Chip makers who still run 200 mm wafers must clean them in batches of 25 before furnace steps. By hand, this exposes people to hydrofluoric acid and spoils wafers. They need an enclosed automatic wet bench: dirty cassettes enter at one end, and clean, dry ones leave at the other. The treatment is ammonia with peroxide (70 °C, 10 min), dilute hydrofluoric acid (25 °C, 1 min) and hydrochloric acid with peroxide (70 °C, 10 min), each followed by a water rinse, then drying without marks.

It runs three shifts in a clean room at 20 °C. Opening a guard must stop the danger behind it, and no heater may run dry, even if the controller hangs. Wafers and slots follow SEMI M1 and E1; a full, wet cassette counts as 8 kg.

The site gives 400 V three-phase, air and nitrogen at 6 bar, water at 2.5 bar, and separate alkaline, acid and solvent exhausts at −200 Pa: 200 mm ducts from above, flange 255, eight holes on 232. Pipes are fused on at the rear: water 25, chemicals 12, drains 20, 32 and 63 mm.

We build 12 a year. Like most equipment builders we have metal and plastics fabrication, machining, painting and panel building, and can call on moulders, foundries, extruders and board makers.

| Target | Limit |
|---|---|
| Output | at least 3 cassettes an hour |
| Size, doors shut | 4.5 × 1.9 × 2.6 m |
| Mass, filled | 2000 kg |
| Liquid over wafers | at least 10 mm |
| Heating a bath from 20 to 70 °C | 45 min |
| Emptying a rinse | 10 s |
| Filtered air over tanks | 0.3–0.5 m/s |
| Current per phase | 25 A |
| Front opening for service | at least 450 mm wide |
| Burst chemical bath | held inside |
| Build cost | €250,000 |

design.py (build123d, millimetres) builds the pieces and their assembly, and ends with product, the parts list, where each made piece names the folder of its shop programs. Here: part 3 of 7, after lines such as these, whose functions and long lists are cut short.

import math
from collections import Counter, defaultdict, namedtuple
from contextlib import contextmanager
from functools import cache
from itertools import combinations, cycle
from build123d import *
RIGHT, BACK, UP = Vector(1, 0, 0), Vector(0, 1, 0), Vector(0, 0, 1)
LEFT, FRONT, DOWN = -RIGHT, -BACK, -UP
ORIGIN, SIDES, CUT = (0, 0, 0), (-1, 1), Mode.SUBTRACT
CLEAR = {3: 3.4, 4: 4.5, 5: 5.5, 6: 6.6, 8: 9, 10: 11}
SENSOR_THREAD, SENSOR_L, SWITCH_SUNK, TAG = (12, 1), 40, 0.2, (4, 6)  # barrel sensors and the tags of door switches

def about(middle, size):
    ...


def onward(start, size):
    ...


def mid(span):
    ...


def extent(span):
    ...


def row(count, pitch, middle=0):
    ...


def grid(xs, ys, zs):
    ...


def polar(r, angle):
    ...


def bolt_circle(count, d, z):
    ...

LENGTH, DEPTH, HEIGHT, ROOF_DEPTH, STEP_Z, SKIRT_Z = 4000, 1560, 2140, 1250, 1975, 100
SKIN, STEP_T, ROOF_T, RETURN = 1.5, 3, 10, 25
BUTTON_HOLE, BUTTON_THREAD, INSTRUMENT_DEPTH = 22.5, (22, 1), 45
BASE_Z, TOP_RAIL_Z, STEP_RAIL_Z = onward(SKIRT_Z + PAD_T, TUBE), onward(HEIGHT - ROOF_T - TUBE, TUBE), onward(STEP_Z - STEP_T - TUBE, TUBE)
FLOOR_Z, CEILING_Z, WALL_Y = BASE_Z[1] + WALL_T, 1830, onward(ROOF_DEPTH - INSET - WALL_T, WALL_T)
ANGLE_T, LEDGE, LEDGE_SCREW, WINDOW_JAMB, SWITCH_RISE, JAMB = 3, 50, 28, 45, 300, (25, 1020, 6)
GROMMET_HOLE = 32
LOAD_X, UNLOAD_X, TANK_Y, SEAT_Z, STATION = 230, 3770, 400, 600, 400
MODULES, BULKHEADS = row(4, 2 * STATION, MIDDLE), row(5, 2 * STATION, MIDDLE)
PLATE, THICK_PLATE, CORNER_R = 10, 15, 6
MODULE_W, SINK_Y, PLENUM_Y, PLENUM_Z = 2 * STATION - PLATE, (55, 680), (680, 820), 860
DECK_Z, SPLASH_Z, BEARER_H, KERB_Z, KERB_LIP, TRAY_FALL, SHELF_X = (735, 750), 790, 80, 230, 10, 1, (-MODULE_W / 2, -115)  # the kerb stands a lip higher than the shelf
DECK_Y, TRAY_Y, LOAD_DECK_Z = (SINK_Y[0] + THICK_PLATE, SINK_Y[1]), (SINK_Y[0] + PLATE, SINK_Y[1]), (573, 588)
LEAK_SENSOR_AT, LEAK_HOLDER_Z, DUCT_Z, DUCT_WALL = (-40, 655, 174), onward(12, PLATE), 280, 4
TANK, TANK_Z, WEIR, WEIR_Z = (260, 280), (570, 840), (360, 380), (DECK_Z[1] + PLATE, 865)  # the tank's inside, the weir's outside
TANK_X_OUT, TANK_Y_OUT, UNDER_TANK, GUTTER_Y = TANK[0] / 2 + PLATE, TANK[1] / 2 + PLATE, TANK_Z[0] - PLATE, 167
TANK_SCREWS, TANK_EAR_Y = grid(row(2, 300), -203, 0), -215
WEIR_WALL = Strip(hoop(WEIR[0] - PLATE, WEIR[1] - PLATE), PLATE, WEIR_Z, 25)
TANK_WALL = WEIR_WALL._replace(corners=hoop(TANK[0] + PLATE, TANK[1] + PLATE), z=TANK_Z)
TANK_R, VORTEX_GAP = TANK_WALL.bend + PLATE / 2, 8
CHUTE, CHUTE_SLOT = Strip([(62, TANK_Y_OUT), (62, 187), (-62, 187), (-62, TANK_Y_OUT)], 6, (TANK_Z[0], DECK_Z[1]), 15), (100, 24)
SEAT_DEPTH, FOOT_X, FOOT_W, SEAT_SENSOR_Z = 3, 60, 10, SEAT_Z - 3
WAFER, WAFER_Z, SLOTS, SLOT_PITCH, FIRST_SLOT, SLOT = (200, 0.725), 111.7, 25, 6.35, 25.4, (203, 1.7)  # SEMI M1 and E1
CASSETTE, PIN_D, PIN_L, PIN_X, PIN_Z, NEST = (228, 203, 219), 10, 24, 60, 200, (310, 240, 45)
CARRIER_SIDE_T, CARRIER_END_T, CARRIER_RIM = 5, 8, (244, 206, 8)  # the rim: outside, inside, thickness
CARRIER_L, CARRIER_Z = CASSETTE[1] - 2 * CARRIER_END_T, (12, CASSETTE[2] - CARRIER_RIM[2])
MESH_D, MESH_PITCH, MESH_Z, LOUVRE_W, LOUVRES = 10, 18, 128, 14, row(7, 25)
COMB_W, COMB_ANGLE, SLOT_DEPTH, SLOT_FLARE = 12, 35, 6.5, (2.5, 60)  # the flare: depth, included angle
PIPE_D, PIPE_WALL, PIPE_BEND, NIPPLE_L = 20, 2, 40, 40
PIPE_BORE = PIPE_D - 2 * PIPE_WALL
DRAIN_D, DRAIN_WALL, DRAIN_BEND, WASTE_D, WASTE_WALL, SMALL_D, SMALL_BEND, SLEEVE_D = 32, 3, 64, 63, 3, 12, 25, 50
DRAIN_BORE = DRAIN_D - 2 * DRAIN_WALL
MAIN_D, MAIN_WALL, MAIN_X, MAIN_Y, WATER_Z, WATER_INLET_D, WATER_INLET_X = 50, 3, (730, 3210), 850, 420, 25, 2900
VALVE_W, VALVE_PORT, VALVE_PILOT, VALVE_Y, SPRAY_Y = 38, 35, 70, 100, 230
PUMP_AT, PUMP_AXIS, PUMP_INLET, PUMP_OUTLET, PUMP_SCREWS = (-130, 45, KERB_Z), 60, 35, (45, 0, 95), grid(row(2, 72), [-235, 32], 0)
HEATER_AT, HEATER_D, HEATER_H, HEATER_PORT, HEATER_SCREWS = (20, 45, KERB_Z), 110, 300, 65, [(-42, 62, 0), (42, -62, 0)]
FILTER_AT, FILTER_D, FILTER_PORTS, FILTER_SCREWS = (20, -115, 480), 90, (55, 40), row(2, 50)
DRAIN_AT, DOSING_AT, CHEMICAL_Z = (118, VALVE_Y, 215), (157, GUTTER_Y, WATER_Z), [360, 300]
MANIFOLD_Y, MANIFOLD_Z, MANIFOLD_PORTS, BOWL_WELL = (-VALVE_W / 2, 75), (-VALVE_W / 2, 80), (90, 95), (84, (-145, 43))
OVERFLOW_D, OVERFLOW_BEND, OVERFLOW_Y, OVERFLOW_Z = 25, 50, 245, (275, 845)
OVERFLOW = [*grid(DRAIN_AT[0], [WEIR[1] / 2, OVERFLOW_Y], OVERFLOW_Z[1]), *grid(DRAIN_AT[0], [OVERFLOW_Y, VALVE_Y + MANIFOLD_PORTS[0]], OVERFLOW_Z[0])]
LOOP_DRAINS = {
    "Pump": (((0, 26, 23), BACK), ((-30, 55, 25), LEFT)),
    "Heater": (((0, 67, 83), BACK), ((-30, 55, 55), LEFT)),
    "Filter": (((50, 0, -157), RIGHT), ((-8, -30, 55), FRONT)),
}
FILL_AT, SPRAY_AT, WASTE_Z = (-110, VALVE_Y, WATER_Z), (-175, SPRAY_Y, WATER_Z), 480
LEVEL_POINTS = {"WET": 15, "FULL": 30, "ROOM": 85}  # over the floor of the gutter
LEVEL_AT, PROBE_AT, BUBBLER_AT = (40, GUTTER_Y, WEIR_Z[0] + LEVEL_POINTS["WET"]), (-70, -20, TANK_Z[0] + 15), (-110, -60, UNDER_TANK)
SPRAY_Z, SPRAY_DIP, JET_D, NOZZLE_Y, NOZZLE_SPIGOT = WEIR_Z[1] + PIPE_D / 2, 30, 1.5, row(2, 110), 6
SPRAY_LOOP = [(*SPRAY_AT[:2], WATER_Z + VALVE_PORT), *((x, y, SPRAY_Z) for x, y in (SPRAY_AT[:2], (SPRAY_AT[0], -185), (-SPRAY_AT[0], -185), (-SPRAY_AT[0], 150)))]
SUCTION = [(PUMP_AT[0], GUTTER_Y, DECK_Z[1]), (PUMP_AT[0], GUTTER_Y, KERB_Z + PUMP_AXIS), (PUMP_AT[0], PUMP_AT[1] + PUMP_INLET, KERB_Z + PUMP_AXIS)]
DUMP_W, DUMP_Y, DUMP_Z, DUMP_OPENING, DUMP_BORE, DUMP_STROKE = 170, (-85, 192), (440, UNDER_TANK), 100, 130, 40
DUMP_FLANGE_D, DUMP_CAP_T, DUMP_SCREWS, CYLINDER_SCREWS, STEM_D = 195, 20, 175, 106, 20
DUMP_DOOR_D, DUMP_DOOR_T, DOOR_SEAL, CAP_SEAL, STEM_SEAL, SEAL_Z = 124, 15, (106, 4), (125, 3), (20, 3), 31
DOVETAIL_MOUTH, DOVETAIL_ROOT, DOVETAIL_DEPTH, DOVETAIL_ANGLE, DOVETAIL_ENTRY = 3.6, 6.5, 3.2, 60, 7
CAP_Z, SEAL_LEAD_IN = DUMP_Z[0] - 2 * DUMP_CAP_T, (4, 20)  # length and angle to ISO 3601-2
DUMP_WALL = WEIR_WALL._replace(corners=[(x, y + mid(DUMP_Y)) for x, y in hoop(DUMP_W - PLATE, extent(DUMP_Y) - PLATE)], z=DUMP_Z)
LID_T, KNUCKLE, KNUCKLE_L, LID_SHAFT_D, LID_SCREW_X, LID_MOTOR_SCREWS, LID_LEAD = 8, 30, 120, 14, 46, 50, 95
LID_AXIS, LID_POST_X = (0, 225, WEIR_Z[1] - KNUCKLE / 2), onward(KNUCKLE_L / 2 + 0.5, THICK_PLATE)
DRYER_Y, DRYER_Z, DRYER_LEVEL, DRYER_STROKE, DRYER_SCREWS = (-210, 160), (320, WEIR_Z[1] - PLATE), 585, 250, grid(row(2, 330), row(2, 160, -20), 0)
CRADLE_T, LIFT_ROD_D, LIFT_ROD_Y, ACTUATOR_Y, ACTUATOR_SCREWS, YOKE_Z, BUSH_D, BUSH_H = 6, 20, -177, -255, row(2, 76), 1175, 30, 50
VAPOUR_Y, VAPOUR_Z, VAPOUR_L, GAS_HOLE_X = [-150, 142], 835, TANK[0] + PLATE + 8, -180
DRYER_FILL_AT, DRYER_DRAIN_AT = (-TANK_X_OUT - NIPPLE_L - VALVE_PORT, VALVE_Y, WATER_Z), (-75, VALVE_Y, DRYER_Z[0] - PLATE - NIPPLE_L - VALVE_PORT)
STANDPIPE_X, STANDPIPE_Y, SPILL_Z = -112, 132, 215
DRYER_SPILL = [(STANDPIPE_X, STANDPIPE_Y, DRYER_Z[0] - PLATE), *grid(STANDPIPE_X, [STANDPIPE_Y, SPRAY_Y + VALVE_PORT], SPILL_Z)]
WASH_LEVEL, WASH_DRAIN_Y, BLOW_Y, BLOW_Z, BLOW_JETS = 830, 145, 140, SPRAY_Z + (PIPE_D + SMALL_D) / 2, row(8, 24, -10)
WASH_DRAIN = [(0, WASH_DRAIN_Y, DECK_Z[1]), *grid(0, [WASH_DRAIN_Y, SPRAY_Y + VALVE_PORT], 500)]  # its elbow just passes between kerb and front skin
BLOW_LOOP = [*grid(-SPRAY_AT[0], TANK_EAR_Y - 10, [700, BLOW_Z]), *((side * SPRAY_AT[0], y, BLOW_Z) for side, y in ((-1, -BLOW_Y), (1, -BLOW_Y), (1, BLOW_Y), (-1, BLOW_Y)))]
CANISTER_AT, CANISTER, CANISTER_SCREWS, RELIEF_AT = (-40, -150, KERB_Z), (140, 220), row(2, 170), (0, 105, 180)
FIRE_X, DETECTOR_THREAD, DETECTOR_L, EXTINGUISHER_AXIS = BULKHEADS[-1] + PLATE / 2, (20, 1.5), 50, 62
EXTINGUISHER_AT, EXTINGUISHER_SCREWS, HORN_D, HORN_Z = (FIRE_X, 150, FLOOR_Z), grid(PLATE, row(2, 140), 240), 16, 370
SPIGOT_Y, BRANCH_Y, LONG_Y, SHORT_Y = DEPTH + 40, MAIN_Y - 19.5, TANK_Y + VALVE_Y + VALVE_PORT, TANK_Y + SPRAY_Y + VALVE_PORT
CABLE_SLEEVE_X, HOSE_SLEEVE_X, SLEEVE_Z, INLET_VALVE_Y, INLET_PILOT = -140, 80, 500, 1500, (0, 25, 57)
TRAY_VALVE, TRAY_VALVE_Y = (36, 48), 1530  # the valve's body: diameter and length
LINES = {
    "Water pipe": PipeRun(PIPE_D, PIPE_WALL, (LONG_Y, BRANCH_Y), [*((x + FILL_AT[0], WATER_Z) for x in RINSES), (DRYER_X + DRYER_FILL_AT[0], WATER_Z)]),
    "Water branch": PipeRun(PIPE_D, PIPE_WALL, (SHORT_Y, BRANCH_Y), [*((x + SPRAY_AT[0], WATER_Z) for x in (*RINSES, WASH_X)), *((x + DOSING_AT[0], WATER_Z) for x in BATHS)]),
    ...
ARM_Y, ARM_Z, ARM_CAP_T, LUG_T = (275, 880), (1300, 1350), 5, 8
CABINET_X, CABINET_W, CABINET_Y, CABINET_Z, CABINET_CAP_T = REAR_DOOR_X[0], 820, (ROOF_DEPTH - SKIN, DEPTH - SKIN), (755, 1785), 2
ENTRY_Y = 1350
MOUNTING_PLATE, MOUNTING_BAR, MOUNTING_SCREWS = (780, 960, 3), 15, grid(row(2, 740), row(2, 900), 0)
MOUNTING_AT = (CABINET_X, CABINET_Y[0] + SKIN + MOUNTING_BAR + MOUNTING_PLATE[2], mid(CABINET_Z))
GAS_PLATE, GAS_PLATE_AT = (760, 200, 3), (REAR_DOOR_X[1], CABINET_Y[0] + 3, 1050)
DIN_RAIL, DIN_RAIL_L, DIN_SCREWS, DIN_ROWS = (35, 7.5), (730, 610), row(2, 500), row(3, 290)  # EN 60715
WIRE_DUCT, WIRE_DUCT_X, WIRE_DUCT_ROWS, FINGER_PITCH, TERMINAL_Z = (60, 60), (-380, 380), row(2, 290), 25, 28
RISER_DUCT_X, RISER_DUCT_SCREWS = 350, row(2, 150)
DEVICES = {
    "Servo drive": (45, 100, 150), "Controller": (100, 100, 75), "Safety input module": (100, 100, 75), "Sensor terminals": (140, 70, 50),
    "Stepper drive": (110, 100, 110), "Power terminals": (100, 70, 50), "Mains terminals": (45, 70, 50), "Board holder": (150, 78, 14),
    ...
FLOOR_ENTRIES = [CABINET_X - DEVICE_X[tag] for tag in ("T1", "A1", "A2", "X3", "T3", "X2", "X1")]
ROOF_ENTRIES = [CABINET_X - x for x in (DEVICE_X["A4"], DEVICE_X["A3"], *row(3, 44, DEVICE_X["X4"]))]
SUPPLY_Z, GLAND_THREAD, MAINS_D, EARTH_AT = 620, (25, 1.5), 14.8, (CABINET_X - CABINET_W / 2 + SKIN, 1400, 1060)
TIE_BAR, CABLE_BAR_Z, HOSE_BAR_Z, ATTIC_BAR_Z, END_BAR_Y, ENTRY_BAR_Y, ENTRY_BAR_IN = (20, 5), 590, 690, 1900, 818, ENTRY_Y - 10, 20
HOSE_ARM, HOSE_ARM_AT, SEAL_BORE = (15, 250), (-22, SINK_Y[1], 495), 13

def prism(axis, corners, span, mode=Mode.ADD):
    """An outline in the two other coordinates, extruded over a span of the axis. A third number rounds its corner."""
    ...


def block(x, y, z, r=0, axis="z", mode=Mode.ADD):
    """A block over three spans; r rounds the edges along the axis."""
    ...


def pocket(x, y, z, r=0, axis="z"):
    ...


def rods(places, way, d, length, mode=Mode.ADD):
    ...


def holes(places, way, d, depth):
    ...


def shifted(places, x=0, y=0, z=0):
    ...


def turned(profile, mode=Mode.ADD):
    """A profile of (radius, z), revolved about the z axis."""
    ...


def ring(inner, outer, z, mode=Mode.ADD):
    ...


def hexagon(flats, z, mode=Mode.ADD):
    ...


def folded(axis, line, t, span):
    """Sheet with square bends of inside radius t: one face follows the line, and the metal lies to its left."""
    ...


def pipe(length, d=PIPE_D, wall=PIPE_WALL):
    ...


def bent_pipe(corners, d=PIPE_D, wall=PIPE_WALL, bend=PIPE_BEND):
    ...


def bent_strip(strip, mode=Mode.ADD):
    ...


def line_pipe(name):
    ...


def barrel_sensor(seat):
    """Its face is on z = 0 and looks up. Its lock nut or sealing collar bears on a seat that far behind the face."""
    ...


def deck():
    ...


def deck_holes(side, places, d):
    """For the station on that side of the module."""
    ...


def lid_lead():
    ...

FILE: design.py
def make_dryer_deck():
    with BuildPart() as p:
        deck()
        pocket(about(STATION / 2, 2 * TANK_X_OUT + 5), (DRYER_Y[0] - 2.5, DRYER_Y[1] + 2.5), DECK_Z, CORNER_R)
        pocket(about(STATION / 2, 54), about(ACTUATOR_Y, 54), DECK_Z, CORNER_R)
        deck_holes(1, [*DRYER_SCREWS, *grid(ACTUATOR_SCREWS, ACTUATOR_Y, 0)], 6)
        deck_holes(1, grid(GAS_HOLE_X, VAPOUR_Y, 0), PIPE_D + 2)
        deck_holes(1, [lid_lead()], GROMMET_HOLE)
        deck_holes(-1, TANK_SCREWS, 6)
        deck_holes(-1, grid(row(9, 40), row(3, 30, -270), 0), 10)
        deck_holes(-1, [SPRAY_AT, BLOW_LOOP[0]], PIPE_D + 2)
        deck_holes(-1, WASH_DRAIN[:1], 3 * DRAIN_D)
    return p.part


def make_load_deck():
    with BuildPart() as p:
        block(2 * (BULKHEADS[0] - LOAD_X) - PLATE, SINK_Y, LOAD_DECK_Z)
        holes((FOOT_X, TANK_Y, LOAD_DECK_Z[0]), UP, 30, THICK_PLATE)
    return p.part


def make_deck_leg():
    with BuildPart() as p:
        block(30, 30, (0, LOAD_DECK_Z[0] - FLOOR_Z))
    return p.part


def seat_grooves(r=4):
    """They take the cassette's feet."""
    for side in SIDES:
        pocket(about(side * FOOT_X, FOOT_W + 4), CASSETTE[1] + 4, onward(SEAT_Z, SEAT_DEPTH), r)


def make_cassette_seat():
    """A nest that leads the cassette's feet into their grooves."""
    with BuildPart() as p:
        z = onward(LOAD_DECK_Z[1], NEST[2])
        block(*NEST[:2], z, 10)
        pocket(CASSETTE[0] + 8, CASSETTE[1] + 12, (SEAT_Z + SEAT_DEPTH, z[1]), 10)
        seat_grooves(CORNER_R)
        holes((FOOT_X, 0, LOAD_DECK_Z[1]), UP, SENSOR_THREAD[0], THICK_PLATE)
    return p.part


def make_cassette_sensor():
    """Looks at a lower comb of the cassette."""
    with BuildPart() as p:
        barrel_sensor(SEAT_SENSOR_Z - LOAD_DECK_Z[1])
    return p.part


def make_leak_sensor_holder():
    with BuildPart() as p:
        block(50, 2 * (SINK_Y[1] - LEAK_SENSOR_AT[1]), LEAK_HOLDER_Z)
        holes((0, 0, LEAK_HOLDER_Z[0]), UP, SENSOR_THREAD[0], PLATE)
    return p.part


def make_leak_sensor():
    with BuildPart() as p:
        barrel_sensor(LEAK_HOLDER_Z[1])
    return p.part


# ---------------------------------------------------------------- overflow baths, dump rinses and hand wash


def make_tank_wall():
    """Bent hot from one strip, so that it has one seam and no dead corners."""
    with BuildPart() as p:
        bent_strip(TANK_WALL)
        for side in SIDES:
            holes(grid(side * TANK_X_OUT, row(6, 40), TANK_Z[1] - 8), LEFT * side, 4, PLATE)
            holes(grid(row(6, 40), side * TANK_Y_OUT, TANK_Z[1] - 8), FRONT * side, 4, PLATE)
    return p.part


def false_floor(hole_d):
    """Seats the cassette."""
    top = SEAT_Z + SEAT_DEPTH
    block(TANK[0] - 0.2, TANK[1] - 0.2, (top - PLATE, top), TANK_R - PLATE)
    seat_grooves()
    holes(grid([-100, -30, 0, 30, 100], row(8, 32), top), DOWN, hole_d, PLATE)


def make_flow_plate():
    """Spreads what the pump sends in under it."""
    with BuildPart() as p:
        false_floor(4)
    return p.part


def make_rinse_grid():
    """More open than the dump door, so that the tank empties in 6 s."""
    with BuildPart() as p:
        false_floor(20)
    return p.part


def make_bath_floor():
    with BuildPart() as p:
        block(2 * TANK_X_OUT, 2 * TANK_Y_OUT, onward(UNDER_TANK, PLATE), TANK_R)
        holes([(*FILTER_AT[:2], UNDER_TANK), (*DRAIN_AT[:2], UNDER_TANK)], UP, PIPE_BORE, PLATE)
        holes((*PROBE_AT[:2], UNDER_TANK), UP, SENSOR_THREAD[0], PLATE)
    return p.part


def make_rinse_floor():
    with BuildPart() as p:
        block(2 * TANK_X_OUT, (-TANK_Y_OUT, DUMP_Y[1]), onward(UNDER_TANK, PLATE))
        for place, d in (((0, 0), DUMP_OPENING), (FILL_AT, PIPE_BORE), (BUBBLER_AT, SENSOR_THREAD[0])):
            holes((*place[:2], UNDER_TANK), UP, d, PLATE)
        chute_slot(UNDER_TANK)
    return p.part


def chute_slot(z):
    pocket(CHUTE_SLOT[0], about(GUTTER_Y, CHUTE_SLOT[1]), onward(z, PLATE), CORNER_R)


def gutter():
    """A collar round the tank, by which it hangs in the deck."""
    z = onward(DECK_Z[1], PLATE)
    block(WEIR[0], (TANK_EAR_Y, WEIR[1] / 2), z)
    pocket(2 * TANK_X_OUT + 0.2, 2 * TANK_Y_OUT + 0.2, z, TANK_R)
    holes(shifted(TANK_SCREWS, z=z[0]), UP, CLEAR[6], PLATE)


def make_bath_gutter():
    with BuildPart() as p:
        gutter()
        holes(grid([PUMP_AT[0], DOSING_AT[0]], GUTTER_Y, DECK_Z[1]), UP, PIPE_BORE, PLATE)
        holes((*LEVEL_AT[:2], DECK_Z[1]), UP, SENSOR_THREAD[0], PLATE)
    return p.part


def make_rinse_gutter():
    with BuildPart() as p:
        gutter()
        chute_slot(DECK_Z[1])
    return p.part


def make_overflow_chute():
    """On the back of a rinse, from its gutter to its dump box; it takes 100 L/min with the gutter full to the tank's rim."""
    with BuildPart() as p:
        bent_strip(CHUTE)
    return p.part


def make_weir():
    with BuildPart() as p:
        bent_strip(WEIR_WALL)
    return p.part


def make_bath_weir():
    with BuildPart() as p:
        bent_strip(WEIR_WALL)
        holes(OVERFLOW[0], FRONT, OVERFLOW_D - 2 * PIPE_WALL, PLATE)
    return p.part


def make_vortex_plate():
    """Roofs the suction hole, so that the pump draws no air from a shallow gutter."""
    with BuildPart() as p:
        block(about(PUMP_AT[0], 40), (TANK_Y_OUT + 2, WEIR[1] / 2 - PLATE), onward(WEIR_Z[0] + VORTEX_GAP, 5))
    return p.part


def make_hand_wash_floor():
    with BuildPart() as p:
        block(WEIR[0], (TANK_EAR_Y, WEIR[1] / 2), onward(DECK_Z[1], PLATE))
        holes(shifted(TANK_SCREWS, z=DECK_Z[1]), UP, CLEAR[6], PLATE)
        holes(WASH_DRAIN[0], UP, DRAIN_BORE, PLATE)
    return p.part


def make_level_sensor():
    with BuildPart() as p:
        barrel_sensor(LEVEL_AT[2] - DECK_Z[1])
        rods(ORIGIN, UP, 10, LEVEL_POINTS["ROOM"] - LEVEL_POINTS["WET"] + 5)
    return p.part


def make_temperature_probe():
    with BuildPart() as p:
        barrel_sensor(PROBE_AT[2] - UNDER_TANK)
    return p.part


def make_bubbler():
    with BuildPart() as p:
        rods(ORIGIN, UP, SENSOR_THREAD[0], PLATE + 4)
        hexagon(17, (-6, 0))
        rods(ORIGIN, DOWN, 12, 22)
        holes((0, 0, -22), UP, 3, 40)
    return p.part


def make_dump_box():
    with BuildPart() as p:
        bent_strip(DUMP_WALL)
        holes((0, DUMP_Y[1], WASTE_Z), FRONT, WASTE_D - 2 * WASTE_WALL, PLATE)
    return p.part


def make_dump_flange():
    with BuildPart() as p:
        z = DUMP_Z[0] - DUMP_CAP_T
        r, (length, angle) = DUMP_BORE / 2, SEAL_LEAD_IN
        block(DUMP_W, DUMP_Y, onward(z, DUMP_CAP_T), TANK_R)
        turned([(0, z), (r + length * math.tan(math.radians(angle)), z), (r, z + length), (r, DUMP_Z[0]), (0, DUMP_Z[0])], CUT)
        holes(bolt_circle(4, DUMP_SCREWS, z), UP, 6, 13)
    return p.part


def make_dump_cap():
    """Carries the cylinder and the door, which come out with it."""
    with BuildPart() as p:
        spigot, bore, top = DUMP_BORE / 2 - 0.15, STEM_D / 2 + 0.15, 2 * DUMP_CAP_T
        turned([(bore, 0), (DUMP_FLANGE_D / 2, 0), (DUMP_FLANGE_D / 2, DUMP_CAP_T), (spigot, DUMP_CAP_T), (spigot, top - 2), (spigot - 1, top), (bore, top)])
        ring(CAP_SEAL[0] + 0.2, DUMP_BORE, about(SEAL_Z, 4), CUT)
        ring(STEM_D, STEM_D + 4.8, about(SEAL_Z, 4), CUT)
        holes(bolt_circle(4, DUMP_SCREWS, 0), UP, CLEAR[6], DUMP_CAP_T)
        holes(bolt_circle(4, CYLINDER_SCREWS, 0), UP, 6, 18)
    return p.part


def make_dump_door():
    """Its cone sheds the last of the water. A dovetail groove, narrower at its mouth than the seal, keeps that in."""
    with BuildPart() as p:
        r = DUMP_DOOR_D / 2
        turned([(0, 0), (r, 0), (r, DUMP_DOOR_T), (DUMP_OPENING / 2 - 3, DUMP_DOOR_T), (5, DUMP_DOOR_T + 12), (0, DUMP_DOOR_T + 12)])
        middle, floor = sum(DOOR_SEAL) / 2, DUMP_DOOR_T - DOVETAIL_DEPTH
        rise = (DOVETAIL_ROOT - DOVETAIL_MOUTH) / 2 * math.tan(math.radians(DOVETAIL_ANGLE))
        flank = [(DOVETAIL_ROOT / 2, floor), (DOVETAIL_MOUTH / 2, floor + rise), (DOVETAIL_MOUTH / 2, DUMP_DOOR_T)]
        turned([(middle + side * x, z) for side in SIDES for x, z in flank[::side]], CUT)
        holes((middle, 0, floor), UP, DOVETAIL_ENTRY, DOVETAIL_DEPTH)
        holes(ORIGIN, UP, 10, 19)
    return p.part


def make_door_seal():
    with BuildPart() as p:
        Torus(sum(DOOR_SEAL) / 2, DOOR_SEAL[1] / 2)
    return p.part


def make_cap_seal():
    with BuildPart() as p:
        Torus(sum(CAP_SEAL) / 2, CAP_SEAL[1] / 2)
    return p.part


def make_stem_seal():
    with BuildPart() as p:
        Torus(sum(STEM_SEAL) / 2, STEM_SEAL[1] / 2)
    return p.part


def make_dump_cylinder():
    with BuildPart() as p:
        block(92, 92, (-10, 0), 8)
        rods(ORIGIN, DOWN, 64, 90)
        holes(ORIGIN, DOWN, STEM_D + 0.1, 25 + DUMP_STROKE)
        holes(bolt_circle(4, CYLINDER_SCREWS, 0), DOWN, CLEAR[6], 10)
    return p.part


def make_dump_rod():
    with BuildPart() as p:
        top = UNDER_TANK - DUMP_DOOR_T - CAP_Z
        turned([(0, -25), (STEM_D / 2, -25), (STEM_D / 2, top - 3), (STEM_D / 2 - 1, top), (5, top), (5, top + 16), (0, top + 16)])
    return p.part


# ---------------------------------------------------------------- pumps, valves and pipes; bought units have union ends for butt fusion


def port(at, way, length, d=PIPE_D):
    rods(at, way, d, length)
    rods(Vector(at) + way * (length - 14), way, d + 10, 8)


def port_bore(at, way, length, d=PIPE_D):
    holes(at, way, d - 2 * PIPE_WALL, length)


def hose_nipple(tip, way, length=25):
    """Reaches back from its tip into the unit."""
    rods(tip, -way, 10, 14)
    holes(tip, -way, 4, length)


def make_pump():
    with BuildPart() as p:
        axis, outlet = (0, 0, PUMP_AXIS), (0, 0, PUMP_OUTLET[2])
        block(92, (-245, 42), (0, 8), 5)
        block(50, (-190, -50), (8, 25))
        rods((0, 18, PUMP_AXIS), FRONT, 96, 50)
        rods(axis, FRONT, 88, 220)
        port(axis, BACK, PUMP_INLET)
        rods(outlet, RIGHT, PIPE_D, PUMP_OUTLET[0])
        holes((0, 9, PUMP_AXIS), FRONT, 80, 18)
        port_bore(axis, BACK, PUMP_INLET)
        port_bore(outlet, RIGHT, PUMP_OUTLET[0])
        hose_nipple(*LOOP_DRAINS["Pump"][0])
        holes(PUMP_SCREWS, UP, CLEAR[6], 8)
    return p.part


def make_heater():
    with BuildPart() as p:
        ports = [((0, 0, PUMP_OUTLET[2]), LEFT, HEATER_PORT), ((0, 0, FILTER_AT[2] - KERB_Z), FRONT, HEATER_PORT)]
        block(HEATER_D + 2, 145, (0, 8), 5)
        rods(ORIGIN, UP, HEATER_D, HEATER_H)
        for each in ports:
            port(*each)
            port_bore(*each)
        holes((0, 0, 80), UP, 60, HEATER_H - 110)
        hose_nipple(*LOOP_DRAINS["Heater"][0], 40)
        holes(HEATER_SCREWS, UP, CLEAR[6], 8)
    return p.part


def make_filter():
    with BuildPart() as p:
        block(FILTER_D, FILTER_D - 6, 44, 8)
        turned([(0, -180), (30, -180), (38, -170), (38, -45), (44, -45), (44, -22), (0, -22)])
        for feature in (port, port_bore):
            feature(ORIGIN, BACK, FILTER_PORTS[0])
            feature(ORIGIN, UP, FILTER_PORTS[1])
        holes((0, 0, 10), DOWN, 50, 170)
        hose_nipple(*LOOP_DRAINS["Filter"][0], 30)
        holes(grid(-FILTER_D / 2, FILTER_SCREWS, 0), RIGHT, 6, 14)
    return p.part


def pilot_head(z):
    """An air actuator that looks to the front, with the nipple for its hose."""
    rods((0, -VALVE_W / 2, z), FRONT, VALVE_W - 2, 42)
    rods((0, -VALVE_W / 2, z), FRONT, 10, VALVE_PILOT - VALVE_W / 2)


def make_valve():
    with BuildPart() as p:
        block(VALVE_W, VALVE_W, VALVE_W, 3, "y")
        pilot_head(0)
        for feature in (port, port_bore):
            feature(ORIGIN, BACK, VALVE_PORT)
            feature(ORIGIN, UP, VALVE_PORT)
        pocket(20, 20, 20)
    return p.part

def make_dosing_valve():
    with BuildPart() as p:
        inlets = [(0, PIPE_D), *((z - WATER_Z, SMALL_D) for z in CHEMICAL_Z)]
        lowest, reach = inlets[-1][0], SHORT_Y - TANK_Y - GUTTER_Y
        block(VALVE_W, (-VALVE_W / 2, 45), (lowest - VALVE_W / 2, VALVE_W / 2), 3, "y")
        port(ORIGIN, UP, VALVE_PORT)
        for z, d in inlets:
            pilot_head(z)
            port((0, 0, z), BACK, reach, d)
            port_bore((0, 0, z), BACK, reach, d)
        port_bore(ORIGIN, UP, VALVE_PORT)
        pocket(20, 20, (lowest - 10, 10))
    return p.part


def make_drain_manifold():
    """Shut, it parts tank, pump, heater and filter from each other and from the drain; the overflow passes at all times."""
    with BuildPart() as p:
        back, top = MANIFOLD_PORTS
        ports = [(ORIGIN, BACK, back), (ORIGIN, UP, top), (UP * (OVERFLOW_Z[0] - DRAIN_AT[2]), BACK, back, OVERFLOW_D)]
        block(VALVE_W, MANIFOLD_Y, MANIFOLD_Z, 3, "y")
        pilot_head(0)
        for feature in (port, port_bore):
            for each in ports:
                feature(*each)
        for _, nipple in LOOP_DRAINS.values():
            hose_nipple(*nipple)
        pocket(24, (MANIFOLD_Y[0] + 9, MANIFOLD_Y[1] - 9), (MANIFOLD_Z[0] + 9, MANIFOLD_Z[1] - 8))
    return p.part


def make_inlet_valve():
    """Shuts off a bath's two chemicals where they enter the machine. Its shoulder closes the end of their casing with a seal."""
    with BuildPart() as p:
        casing, length = LINES["Feed casing"], SPIGOT_Y - INLET_VALVE_Y
        feeds, spigot = grid(0, 0, [z - mid(CHEMICAL_Z) for z in CHEMICAL_Z]), casing.y[1] - INLET_VALVE_Y
        rods(ORIGIN, BACK, casing.d - 2 * casing.wall - 1, spigot)
        rods(BACK * spigot, BACK, casing.d, 55)
        rods(feeds, BACK, SMALL_D, length)
        holes(feeds, BACK, SMALL_D - 2 * PIPE_WALL, length)
        hose_nipple(INLET_PILOT, UP)
    return p.part


def make_tray_valve():
    """Keeps a burst bath in its tray. Its body passes the rear skin, and a key turns it from behind the machine."""
    with BuildPart() as p:
        (d, length), reach = TRAY_VALVE, SPIGOT_Y - TRAY_VALVE_Y
        rods(ORIGIN, BACK, d, length)
        rods(ORIGIN, BACK, PIPE_D, reach)
        holes(ORIGIN, BACK, PIPE_BORE, 30)
        holes(BACK * reach, FRONT, PIPE_BORE, 20)
        pocket(5, about(40, 5), (d / 2 - 6, d / 2))
    return p.part


def make_casing_seal():
    """The drain slides in it as it warms."""
    with BuildPart() as p:
        inner, outer = PIPE_D / 2 - 0.3, DRAIN_D / 2 - PIPE_WALL + 0.1
        turned([(inner, -12), (outer, -12), (outer, 0), (DRAIN_D / 2, 0), (DRAIN_D / 2, 3), (inner, 3)])
    return p.part


def make_flow_switch():
    with BuildPart() as p:
        rods(ORIGIN, UP, PIPE_D, NIPPLE_L)
        block(24, (-12, 45), about(NIPPLE_L / 2, 18), 4)
        holes(ORIGIN, UP, PIPE_BORE, NIPPLE_L)
    return p.part


def make_pipe_nipple():
    with BuildPart() as p:
        pipe(NIPPLE_L)
    return p.part


def make_fill_riser():
    with BuildPart() as p:
        pipe(UNDER_TANK - WATER_Z - VALVE_PORT)
    return p.part


def make_dosing_riser():
    with BuildPart() as p:
        pipe(DECK_Z[1] - WATER_Z - VALVE_PORT)
    return p.part


def make_drain_riser():
    with BuildPart() as p:
        pipe(UNDER_TANK - DRAIN_AT[2] - MANIFOLD_PORTS[1])
    return p.part


def make_overflow_pipe():
    """From a bath's weir to its drain; it takes more than the three dosing valves give together."""
    with BuildPart() as p:
        bent_pipe(OVERFLOW, OVERFLOW_D, PIPE_WALL, OVERFLOW_BEND)
    return p.part


def make_suction_pipe():
    with BuildPart() as p:
        bent_pipe(SUCTION)
    return p.part


def sprays():
    """For each side of the loop: where its nozzles stand on the pipe's axis, and the way that they look."""
    across, drop = polar(1, SPRAY_DIP)
    return [(grid(side * SPRAY_AT[0], NOZZLE_Y, SPRAY_Z), Vector(side * across, 0, -drop)) for side in SIDES]


def make_spray_loop():
    """Lies on the rim, and sprays inward and down from both sides."""
    with BuildPart() as p:
        bent_pipe(SPRAY_LOOP)
        for places, way in sprays():
            holes(places, way, NOZZLE_SPIGOT, PIPE_D)
    return p.part


def make_spray_nozzle():
    """Its fan spreads along x, across the whole stack of wafers."""
    with BuildPart() as p:
        r = NOZZLE_SPIGOT / 2 - 0.05
        turned([(1.5, -PIPE_WALL), (r, -PIPE_WALL), (r, 0), (5, 0), (5, 11), (3.5, 14), (0.8, 14), (0.8, 11), (1.5, 10)])
        prism("x", [(0, 12), (1.5, 14.5), (-1.5, 14.5)], 12, CUT)
    return p.part


def make_blow_loop():
    """Lies on the hand wash's spray loop, and blows the hand dry with nitrogen as it rises."""
    with BuildPart() as p:
        bent_pipe(BLOW_LOOP, SMALL_D, PIPE_WALL, SMALL_BEND)
        across, drop = polar(1, SPRAY_DIP)
        for side in SIDES:
            holes(grid(BLOW_JETS, side * BLOW_Y, BLOW_Z), Vector(0, -side * across, -drop), JET_D, SMALL_D)
    return p.part


def make_blow_loop_cap():
    with BuildPart() as p:
        rods(ORIGIN, UP, SMALL_D, 5)
    return p.part


def make_wash_standpipe():
    """Fills the basin deep enough to dip the hand. The hole at its foot lets the basin run dry."""
    with BuildPart() as p:
        pipe(WASH_LEVEL - WEIR_Z[0], DRAIN_D, DRAIN_WALL)
        holes(UP * 6, FRONT, 3, DRAIN_D)
    return p.part


def make_pipe_cap():
    with BuildPart() as p:
        rods(ORIGIN, UP, PIPE_D, 5)
    return p.part


def make_hand_wash_elbow():
    with BuildPart() as p:
        bent_pipe(WASH_DRAIN, DRAIN_D, DRAIN_WALL, DRAIN_BEND)
    return p.part


def make_standpipe():
    """Its mouth sets the dryer's water level."""
    with BuildPart() as p:
        pipe(DRYER_LEVEL - DRYER_Z[0], DRAIN_D, DRAIN_WALL)
    return p.part


def make_dryer_elbow():
    with BuildPart() as p:
        bent_pipe(DRYER_SPILL, DRAIN_D, DRAIN_WALL, DRAIN_BEND)
    return p.part


def make_water_header():
    with BuildPart() as p:
        pipe(extent(MAIN_X), MAIN_D, MAIN_WALL)
        holes([(0, 0, x - MAIN_X[0]) for name in ("Water pipe", "Water branch") for x, _ in LINES[name].places], LEFT, PIPE_D, MAIN_D)
        holes((0, 0, WATER_INLET_X - MAIN_X[0]), RIGHT, WATER_INLET_D, MAIN_D)
    return p.part


def make_header_cap():
    with BuildPart() as p:
        rods(ORIGIN, UP, MAIN_D, 8)
    return p.part


def make_water_pipe():
    with BuildPart() as p:
        line_pipe("Water pipe")
    return p.part


def make_water_branch():
    with BuildPart() as p:
        line_pipe("Water branch")
    return p.part


def make_water_inlet():
    with BuildPart() as p:
        line_pipe("Water inlet")
    return p.part


def make_drain_pipe():
    with BuildPart() as p:
        line_pipe("Drain pipe")
    return p.part


def make_drain_casing():
    with BuildPart() as p:
        line_pipe("Drain casing")
    return p.part


def make_dryer_drain_pipe():
    with BuildPart() as p:
        line_pipe("Dryer drain pipe")
    return p.part


def make_chemical_pipe():
    with BuildPart() as p:
        line_pipe("Chemical pipe")
    return p.part


def make_feed_casing():
    with BuildPart() as p:
        line_pipe("Feed casing")
    return p.part


def make_waste_pipe():
    with BuildPart() as p:
        line_pipe("Waste pipe")
    return p.part


def make_tail_pipe():
    with BuildPart() as p:
        line_pipe("Tail pipe")
    return p.part


def make_dryer_tray_pipe():
    with BuildPart() as p:
        line_pipe("Dryer tray pipe")
    return p.part


def make_tray_drain_pipe():
    with BuildPart() as p:
        line_pipe("Tray drain pipe")
    return p.part


def make_plenum_drain_pipe():
    with BuildPart() as p:
        line_pipe("Plenum drain pipe")
    return p.part


def make_cable_sleeve():
    with BuildPart() as p:
        line_pipe("Cable sleeve")
    return p.part


# ---------------------------------------------------------------- lids, about the middle of their hinge


def lid(width, front):
    half, tab, front, back = width / 2, KNUCKLE_L / 2 - 2, front - LID_AXIS[1], WEIR[1] / 2 - LID_AXIS[1]
    side = [(half, front, 8), (half, back, 8), (tab, back, 4), (tab, KNUCKLE / 2)]
    prism("z", [*side, *((-x, *rest) for x, *rest in side[::-1])], onward(KNUCKLE / 2, LID_T))
    holes(grid(row(2, 2 * LID_SCREW_X), 0, KNUCKLE / 2), UP, CLEAR[5], LID_T)


def make_bath_lid():
    with BuildPart() as p:
        lid(WEIR[0], -WEIR[1] / 2)
    return p.part


def make_dryer_lid():
    with BuildPart() as p:
        lid(2 * TANK_X_OUT, -TANK_Y_OUT)
    return p.part


def make_lid_knuckle():
    """A screw through each end pins it to its shaft."""
    with BuildPart() as p:
        block(KNUCKLE_L, KNUCKLE, KNUCKLE)
        for side in SIDES:
            holes((side * KNUCKLE_L / 2, 0, 0), LEFT * side, LID_SHAFT_D, 32)
        holes(grid(row(2, 2 * LID_SCREW_X), 0, KNUCKLE / 2), DOWN, 5.2, KNUCKLE)
    return p.part


def lid_post():
    """Along z from its inner face; y is up."""
    foot = DECK_Z[1] - LID_AXIS[2]
    prism("z", [(-30, foot), (30, foot), (30, 30, 29), (-30, 30, 29)], (0, THICK_PLATE))
    holes(ORIGIN, UP, LID_SHAFT_D + 0.2, THICK_PLATE)


def make_lid_bearing_post():
    with BuildPart() as p:
        lid_post()
    return p.part


def make_lid_motor_post():
    with BuildPart() as p:
        lid_post()
        holes(bolt_circle(4, LID_MOTOR_SCREWS, 0), UP, 4, THICK_PLATE)
    return p.part


def lid_shaft(outer):
    """From inside the knuckle to z = outer; z = 0 is the outer face of its post."""
    cross = LID_SCREW_X - LID_POST_X[1]
    turned([(0, cross - 11), (LID_SHAFT_D / 2 - 1, cross - 11), (LID_SHAFT_D / 2 - 0.05, cross - 10), (LID_SHAFT_D / 2 - 0.05, outer), (0, outer)])
    holes((0, -LID_SHAFT_D, cross), BACK, 5, 2 * LID_SHAFT_D)


def make_lid_pin():
    with BuildPart() as p:
        lid_shaft(3)
    return p.part


def make_lid_motor():
    with BuildPart() as p:
        rods(ORIGIN, UP, 59, 6)
        rods(ORIGIN, UP, 42, LID_LEAD + 15)
        holes(ORIGIN, UP, LID_SHAFT_D, 20)
        holes(bolt_circle(4, LID_MOTOR_SCREWS, 0), UP, CLEAR[4], 6)
    return p.part


def make_lid_motor_shaft():
    with BuildPart() as p:
        lid_shaft(20)
    return p.part


# ---------------------------------------------------------------- dryer


def make_dryer_floor():
    with BuildPart() as p:
        block(2 * TANK_X_OUT, DRYER_Y, (DRYER_Z[0] - PLATE, DRYER_Z[0]))
        holes((*DRYER_DRAIN_AT[:2], DRYER_Z[0]), DOWN, PIPE_BORE, PLATE)
        holes((STANDPIPE_X, STANDPIPE_Y, DRYER_Z[0]), DOWN, DRAIN_BORE, PLATE)
    return p.part


def dryer_side():
    block(PLATE, (DRYER_Y[0] + PLATE, DRYER_Y[1] - PLATE), DRYER_Z)


def make_dryer_side():
    with BuildPart() as p:
        dryer_side()
    return p.part


def make_dryer_port_side():
    with BuildPart() as p:
        dryer_side()
        holes((-PLATE / 2, VALVE_Y, WATER_Z), RIGHT, PIPE_BORE, PLATE)
        holes(grid(-PLATE / 2, VAPOUR_Y, VAPOUR_Z), RIGHT, SMALL_D, PLATE)
    return p.part


def make_dryer_end():
    with BuildPart() as p:
        block(2 * TANK_X_OUT, PLATE, DRYER_Z)
    return p.part


def make_dryer_top():
    with BuildPart() as p:
        block(2 * TANK_X_OUT, DRYER_Y, onward(DRYER_Z[1], PLATE))
        pocket(TANK[0] - 4, TANK[1] - 4, onward(DRYER_Z[1], PLATE), CORNER_R)
        holes((0, LIFT_ROD_Y, DRYER_Z[1]), UP, BUSH_D, PLATE)
    return p.part


def make_dryer_lug():
    with BuildPart() as p:
        block((TANK_X_OUT, WEIR[0] / 2), 220, onward(DECK_Z[1], PLATE))
        holes(grid(DRYER_SCREWS[-1][0], row(2, DRYER_SCREWS[1][1] - DRYER_SCREWS[0][1]), DECK_Z[1]), UP, CLEAR[6], PLATE)
    return p.part


def make_vapour_bar():
    """Its far end is welded shut on the wall."""
    with BuildPart() as p:
        pipe(VAPOUR_L, SMALL_D)
        holes(grid(0, 0, row(8, 28, TANK[0] / 2)), RIGHT, JET_D, SMALL_D)
    return p.part


def make_dryer_cradle():
    with BuildPart() as p:
        top = SEAT_Z + SEAT_DEPTH
        side = [(25, LIFT_ROD_Y - 18, 8), (85, -112, 8), (85, 112, 8)]
        prism("z", [*side, *((-x, y, r) for x, y, r in side[::-1])], (top - CRADLE_T, top))
        pocket(80, 170, (top - CRADLE_T, top), 10)
        seat_grooves()
        holes(cradle_drains(), DOWN, CLEAR[6], CRADLE_T)
    return p.part


def cradle_drains():
    return grid(0, [-130, 98], SEAT_Z + SEAT_DEPTH)


def make_cradle_rod():
    with BuildPart() as p:
        length = YOKE_Z - SEAT_Z - SEAT_DEPTH
        turned([(0, -length), (LIFT_ROD_D / 2, -length), (LIFT_ROD_D / 2, -1), (LIFT_ROD_D / 2 - 1, 0), (0, 0)])
        holes(ORIGIN, DOWN, 8, 16)
    return p.part


def make_cradle_bush():
    with BuildPart() as p:
        bore = LIFT_ROD_D / 2 + 0.15
        turned([(bore, -PLATE), (BUSH_D / 2 - 0.05, -PLATE), (BUSH_D / 2 - 0.05, 0), (20, 0), (20, BUSH_H), (bore, BUSH_H)])
    return p.part


def make_cradle_yoke():
    with BuildPart() as p:
        block(30, (ACTUATOR_Y - 15, LIFT_ROD_Y + 15), (0, LUG_T), 10)
        holes(grid(0, [ACTUATOR_Y, LIFT_ROD_Y], 0), UP, CLEAR[8], LUG_T)
    return p.part


def make_dryer_actuator():
    with BuildPart() as p:
        block(96, 60, (0, 10), 5)
        block(50, 50, (-400, 120), 6)
        holes((0, 0, 120), DOWN, LIFT_ROD_D + 0.1, 80 + DRYER_STROKE)
        holes(grid(ACTUATOR_SCREWS, 0, 0), UP, CLEAR[6], 10)
    return p.part


def make_dryer_actuator_rod():
    with BuildPart() as p:
        rods((0, 0, 40), UP, LIFT_ROD_D, YOKE_Z - DECK_Z[1] - 40)
        holes((0, 0, YOKE_Z - DECK_Z[1]), DOWN, 8, 16)
    return p.part


def make_alcohol_canister():
    with BuildPart() as p:
        d, height = CANISTER
        block(d + 55, 60, (0, 8), 5)
        turned([(0, 0), (d / 2, 0), (d / 2, height - 15), (d / 2 - 15, height), (15, height), (15, height + 15), (0, height + 15)])
        rods(grid(row(2, 80), 0, height), UP, 12, 15)
        rods(Vector(RELIEF_AT) + FRONT * 10, FRONT, 18, 30)
        hose_nipple(RELIEF_AT, BACK)
        holes(grid(CANISTER_SCREWS, 0, 0), UP, CLEAR[6], 8)
    return p.part


def detector(d):
    """Its head reaches through the bulkhead, which its case bears on at z = 0."""
    rods(ORIGIN, DOWN, DETECTOR_THREAD[0], PLATE + 4)
    rods(ORIGIN, UP, d, DETECTOR_L)


def make_flame_detector():
    with BuildPart() as p:
        detector(70)
    return p.part


def make_vapour_detector():
    with BuildPart() as p:
        detector(45)
        rods(ORIGIN, DOWN, 16, PLATE + 20)
    return p.part


def make_extinguisher():
    """Stands on the floor, strapped to the bulkhead at x = 0, through which its horn blows."""
    with BuildPart() as p:
        axis = RIGHT * EXTINGUISHER_AXIS
        rods(axis, UP, 110, 330)
        fillet(p.edges().sort_by(Axis.Z)[-1], 35)
        rods(axis, UP, 36, HORN_Z + 20)
        rods(axis + UP * HORN_Z, LEFT, HORN_D - 0.4, axis.X + 2 * PLATE)
        holes((-2 * PLATE, 0, HORN_Z), RIGHT, 8, 20)
        block((0, PLATE), 164, about(EXTINGUISHER_SCREWS[0][2], 30), 4, "x")
        holes(EXTINGUISHER_SCREWS, LEFT, CLEAR[6], PLATE)
    return p.part


# ---------------------------------------------------------------- the cassette, a welded and perforated carrier, and its wafers


def slot_places():
    return [FIRST_SLOT - CASSETTE[1] / 2 + k * SLOT_PITCH for k in range(SLOTS)]


def perforations(t, rows, columns, louvre_z):
    """Staggered holes over a row of upright slots, through a plate that stands on y = 0."""
    holes([(x, -t / 2, MESH_Z + k * MESH_PITCH) for k in range(rows) for x in row(columns - k % 2, MESH_PITCH)], BACK, MESH_D, t)
    for x in LOUVRES:
        pocket(about(x, LOUVRE_W), t, louvre_z, CORNER_R, "y")


def make_carrier_side():
    with BuildPart() as p:
        block(CARRIER_L, CARRIER_SIDE_T, CARRIER_Z)
        perforations(CARRIER_SIDE_T, 5, 10, (24, 100))
    return p.part


def make_carrier_end():
    with BuildPart() as p:
        (low, high), (inner, outer), half = CARRIER_Z, about(FOOT_X, FOOT_W), CASSETTE[0] / 2
        side = [(inner, low, CORNER_R), (inner, 0), (outer, 0), (outer, low, CORNER_R), (half, low), (half, high)]
        prism("y", [*side, *((-x, *rest) for x, *rest in side[::-1])], CARRIER_END_T)
        perforations(CARRIER_END_T, 4, 11, (48, 116))
        holes(grid(row(2, 2 * PIN_X), -CARRIER_END_T / 2, PIN_Z), BACK, PIN_D, CARRIER_END_T)
    return p.part


def make_carrier_rim():
    with BuildPart() as p:
        outer, inner, t = CARRIER_RIM
        block(outer, CASSETTE[1], (0, t), 3)
        pocket(inner, CARRIER_L, (0, t), CORNER_R)
    return p.part


def make_carrier_comb():
    """The bottoms of its slots lie on z = 0. Two combs carry the wafers, and two keep them upright."""
    with BuildPart() as p:
        half, (flare, angle) = SLOT[1] / 2, SLOT_FLARE
        block(CARRIER_L, COMB_W, (SLOT[0] / 2 + CARRIER_SIDE_T - CASSETTE[0] / 2, SLOT_DEPTH))
        flank = [(half, 0), (half, SLOT_DEPTH - flare), (half + flare * math.tan(math.radians(angle / 2)), SLOT_DEPTH)]
        with BuildSketch(Plane.XZ):
            with Locations(*[(x, 0) for x in slot_places()]):
                Polygon(*flank, *((-x, z) for x, z in flank[::-1]), align=None)
        extrude(amount=COMB_W / 2, both=True, mode=CUT)
    return p.part


def make_carrier_pin():
    with BuildPart() as p:
        rods(DOWN * CARRIER_END_T, UP, PIN_D, CARRIER_END_T + PIN_L)
    return p.part


def make_wafer():
    with BuildPart() as p:
        d, t = WAFER
        rods((0, -t / 2, 0), BACK, d, t)
        prism("y", [(0, d / 2 - 1), (2, d / 2 + 1), (-2, d / 2 + 1)], t, CUT)
    return p.part


# ---------------------------------------------------------------- cable ways


def make_tie_bar():
    with BuildPart() as p:
        block(LENGTH - 2 * SKIN, (0, TIE_BAR[1]), TIE_BAR[0])
    return p.part


def make_end_tie_bar():
    with BuildPart() as p:
        block((-TIE_BAR[1], 0), TIE_BAR[0], (BASE_Z[1], CEILING_Z - ANGLE_T))
    return p.part


def entry_comb(entries, side):
    """Stands on edge on the plate to that side. It bridges each grommet, and has two slots for a tie there."""
    y, foot = (-ANGLE_T, 0), side * ENTRY_BAR_IN
    block(about(CABINET_X, CABINET_W - 10), y, (foot, -side * TIE_BAR[0] / 2))
    for entry in entries:
        pocket(about(entry, GROMMET_HOLE + 4), y, (foot, foot - side * 5))
        for x in row(2, 20, entry):
            pocket(about(x, 6), y, 10)


def make_floor_tie_comb():
    with BuildPart() as p:
        entry_comb(FLOOR_ENTRIES, -1)
    return p.part


def make_roof_tie_comb():
    with BuildPart() as p:
        entry_comb(ROOF_ENTRIES, 1)
    return p.part


def make_hose_arm():
    with BuildPart() as p:
        block(HOSE_ARM[0], (-HOSE_ARM[1], 0), HOSE_ARM[0])
    return p.part


def make_sleeve_seal():
    with BuildPart() as p:
        r = SLEEVE_D / 2 - PIPE_WALL
        turned([(SEAL_BORE / 2, -16), (r, -16), (r, 0), (SLEEVE_D / 2, 0), (SLEEVE_D / 2, 4), (SEAL_BORE / 2, 4)])
    return p.part


def bulkhead_fitting(thread_d, flats, bore):
    hexagon(flats, (0, 8))
    rods(ORIGIN, UP, flats - 3, 26)
    rods(ORIGIN, DOWN, thread_d, 12)
    holes((0, 0, -12), UP, bore, 38)


def make_cable_gland():
    with BuildPart() as p:
        bulkhead_fitting(GLAND_THREAD[0], 32, MAINS_D)
    return p.part


def make_gland_nut():
    with BuildPart() as p:
        hexagon(32, (-6, 0))
        holes(ORIGIN, DOWN, GLAND_THREAD[0], 6)
    return p.part


def make_bulkhead_union():
    with BuildPart() as p:
        bulkhead_fitting(BUTTON_THREAD[0], 27, 7)
    return p.part


# ---------------------------------------------------------------- electrical cabinet and gas panel: x along the rail, y up, z outward


def make_cabinet_box():
    with BuildPart() as p:
        half, (front, back) = CABINET_W / 2, CABINET_Y
        folded("z", [(-half, back), (-half, front), (half, front), (half, back)], SKIN, CABINET_Z)
    return p.part


def gland_plate(entries):
    block(about(CABINET_X, CABINET_W), CABINET_Y, (0, CABINET_CAP_T))
    holes(grid(entries, ENTRY_Y, 0), UP, GROMMET_HOLE, CABINET_CAP_T)


def make_cabinet_floor():
    with BuildPart() as p:
        gland_plate(FLOOR_ENTRIES)
    return p.part


def make_cabinet_roof():
    with BuildPart() as p:
        gland_plate(ROOF_ENTRIES)
    return p.part


def make_earth_stud():
    with BuildPart() as p:
        rods(ORIGIN, UP, 14, 2)
        rods(ORIGIN, UP, 6, 18)
        hexagon(10, (4, 9))
    return p.part


def make_mounting_bar():
    with BuildPart() as p:
        block(20, 50, (-MOUNTING_BAR, 0))
        holes(ORIGIN, DOWN, 6, MOUNTING_BAR)
    return p.part


def duct_screws():
    return [*grid(DIN_SCREWS, WIRE_DUCT_ROWS, 0), *grid(RISER_DUCT_X, RISER_DUCT_SCREWS, 0)]


def make_mounting_plate():
    with BuildPart() as p:
        block(*MOUNTING_PLATE[:2], (-MOUNTING_PLATE[2], 0), 3)
        holes(MOUNTING_SCREWS, DOWN, CLEAR[6], MOUNTING_PLATE[2])
        holes([*grid(DIN_SCREWS, DIN_ROWS, 0), *duct_screws()], DOWN, 4, MOUNTING_PLATE[2])
    return p.part


def make_gas_plate():
    with BuildPart() as p:
        block(*GAS_PLATE[:2], (-GAS_PLATE[2], 0), 3)
        holes(grid(DIN_SCREWS, 0, 0), DOWN, 4, GAS_PLATE[2])
    return p.part


def top_hat(length):
    width, height = DIN_RAIL
    side = [(13.5, 0), (13.5, height - 1), (width / 2, height - 1), (width / 2, height), (12.5, height), (12.5, 1)]
    prism("x", [*side, *((-y, z) for y, z in side[::-1])], length)
    holes(grid(DIN_SCREWS, 0, 0), UP, CLEAR[5], 1)


def make_device_rail():
    with BuildPart() as p:
        top_hat(DIN_RAIL_L[0])
    return p.part


def make_short_device_rail():
    with BuildPart() as p:
        top_hat(DIN_RAIL_L[1])
    return p.part


def wire_duct(length, screws):
    """With its lid on."""
    width, height = WIRE_DUCT
    block(length, width, (0, height))
    pocket(length, width - 4, (2, height - 2))
    holes(grid(screws, 0, 0), UP, CLEAR[5], 2)
    holes(grid(screws, 0, height), DOWN, 12, 2)


def make_wire_duct():
    with BuildPart() as p:
        wire_duct(extent(WIRE_DUCT_X), DIN_SCREWS)
        with Locations(*grid(row(round(extent(WIRE_DUCT_X) / FINGER_PITCH) - 1, FINGER_PITCH), 0, WIRE_DUCT[1] / 2 + 2)):
            Box(FINGER_PITCH - 4, WIRE_DUCT[0], WIRE_DUCT[1] - 12, mode=CUT)
        pocket(about(RISER_DUCT_X - 10, 2 * FINGER_PITCH + 4), WIRE_DUCT[0], (8, WIRE_DUCT[1] - 4))
    return p.part


def make_short_wire_duct():
    with BuildPart() as p:
        wire_duct(extent(WIRE_DUCT_ROWS) - WIRE_DUCT[0], RISER_DUCT_SCREWS)
    return p.part


def rail_foot(width):
    """Two sprung barbs that snap behind the rail's flanges."""
    edge = DIN_RAIL[0] / 2
    for side in SIDES:
        prism("x", [(side * y, z) for y, z in ((edge, 0), (edge, -1), (edge - 0.6, -1), (edge + 0.5, -4), (edge + 2, -4), (edge + 2, 0))], width)


def rail_device(piece, lever=False):
    """Terminals lie in its two shoulders."""
    width, height, depth = DEVICES[piece]
    block(width, height, (0, depth - 8))
    block(width, 45, (0, depth))
    rail_foot(width)
    holes(grid(row(int(width // 9), 8), row(2, height - 12), depth - 8), DOWN, 5, 3)
    if lever:
        block(width - 6, (2, 10), (depth, depth + 8))
    else:
        pocket(width - 8, 24, (depth - 1, depth))


def make_mains_terminals():
    with BuildPart() as p:
        rail_device("Mains terminals")
    return p.part


def make_isolator():
    with BuildPart() as p:
        rail_device("Isolator")
        block(6, 6, (0, DEPTH - MOUNTING_AT[1] - DIN_RAIL[1] - 1))
    return p.part


def make_isolator_handle():
    with BuildPart() as p:
        block(64, 64, (0, 10), 6)
        block(14, 56, (10, 32), 5)
        rods(ORIGIN, DOWN, BUTTON_THREAD[0], 30)
        pocket(9, 7, (-30, 0))
    return p.part


def make_residual_current_device():
    with BuildPart() as p:
        rail_device("Residual current device", True)
    return p.part


def make_heater_breaker():
    with BuildPart() as p:
        rail_device("Heater breaker", True)
    return p.part


def make_circuit_breaker():
    with BuildPart() as p:
        rail_device("Circuit breaker", True)
    return p.part


def make_contactor():
    with BuildPart() as p:
        rail_device("Contactor")
    return p.part


def make_heater_relay():
    with BuildPart() as p:
        rail_device("Heater relay")
    return p.part


def make_pump_relay_module():
    with BuildPart() as p:
        rail_device("Pump relay module")
    return p.part


def make_power_terminals():
    with BuildPart() as p:
        rail_device("Power terminals")
    return p.part


def make_fan_terminals():
    with BuildPart() as p:
        rail_device("Fan terminals")
    return p.part


def make_sensor_terminals():
    with BuildPart() as p:
        rail_device("Sensor terminals")
    return p.part


def make_power_supply():
    with BuildPart() as p:
        rail_device("Power supply")
    return p.part


def make_fuse_module():
    with BuildPart() as p:
        rail_device("Fuse module")
    return p.part


def make_controller():
    with BuildPart() as p:
        rail_device("Controller")
    return p.part


def make_output_module():
    with BuildPart() as p:
        rail_device("Output module")
    return p.part


def make_safety_controller():
    with BuildPart() as p:
        rail_device("Safety controller")
    return p.part


def make_safety_input_module():
    with BuildPart() as p:
        rail_device("Safety input module")
    return p.part


def make_servo_drive():
    with BuildPart() as p:
        rail_device("Servo drive")
    return p.part


def make_stepper_drive():
    with BuildPart() as p:
        rail_device("Stepper drive")
    return p.part
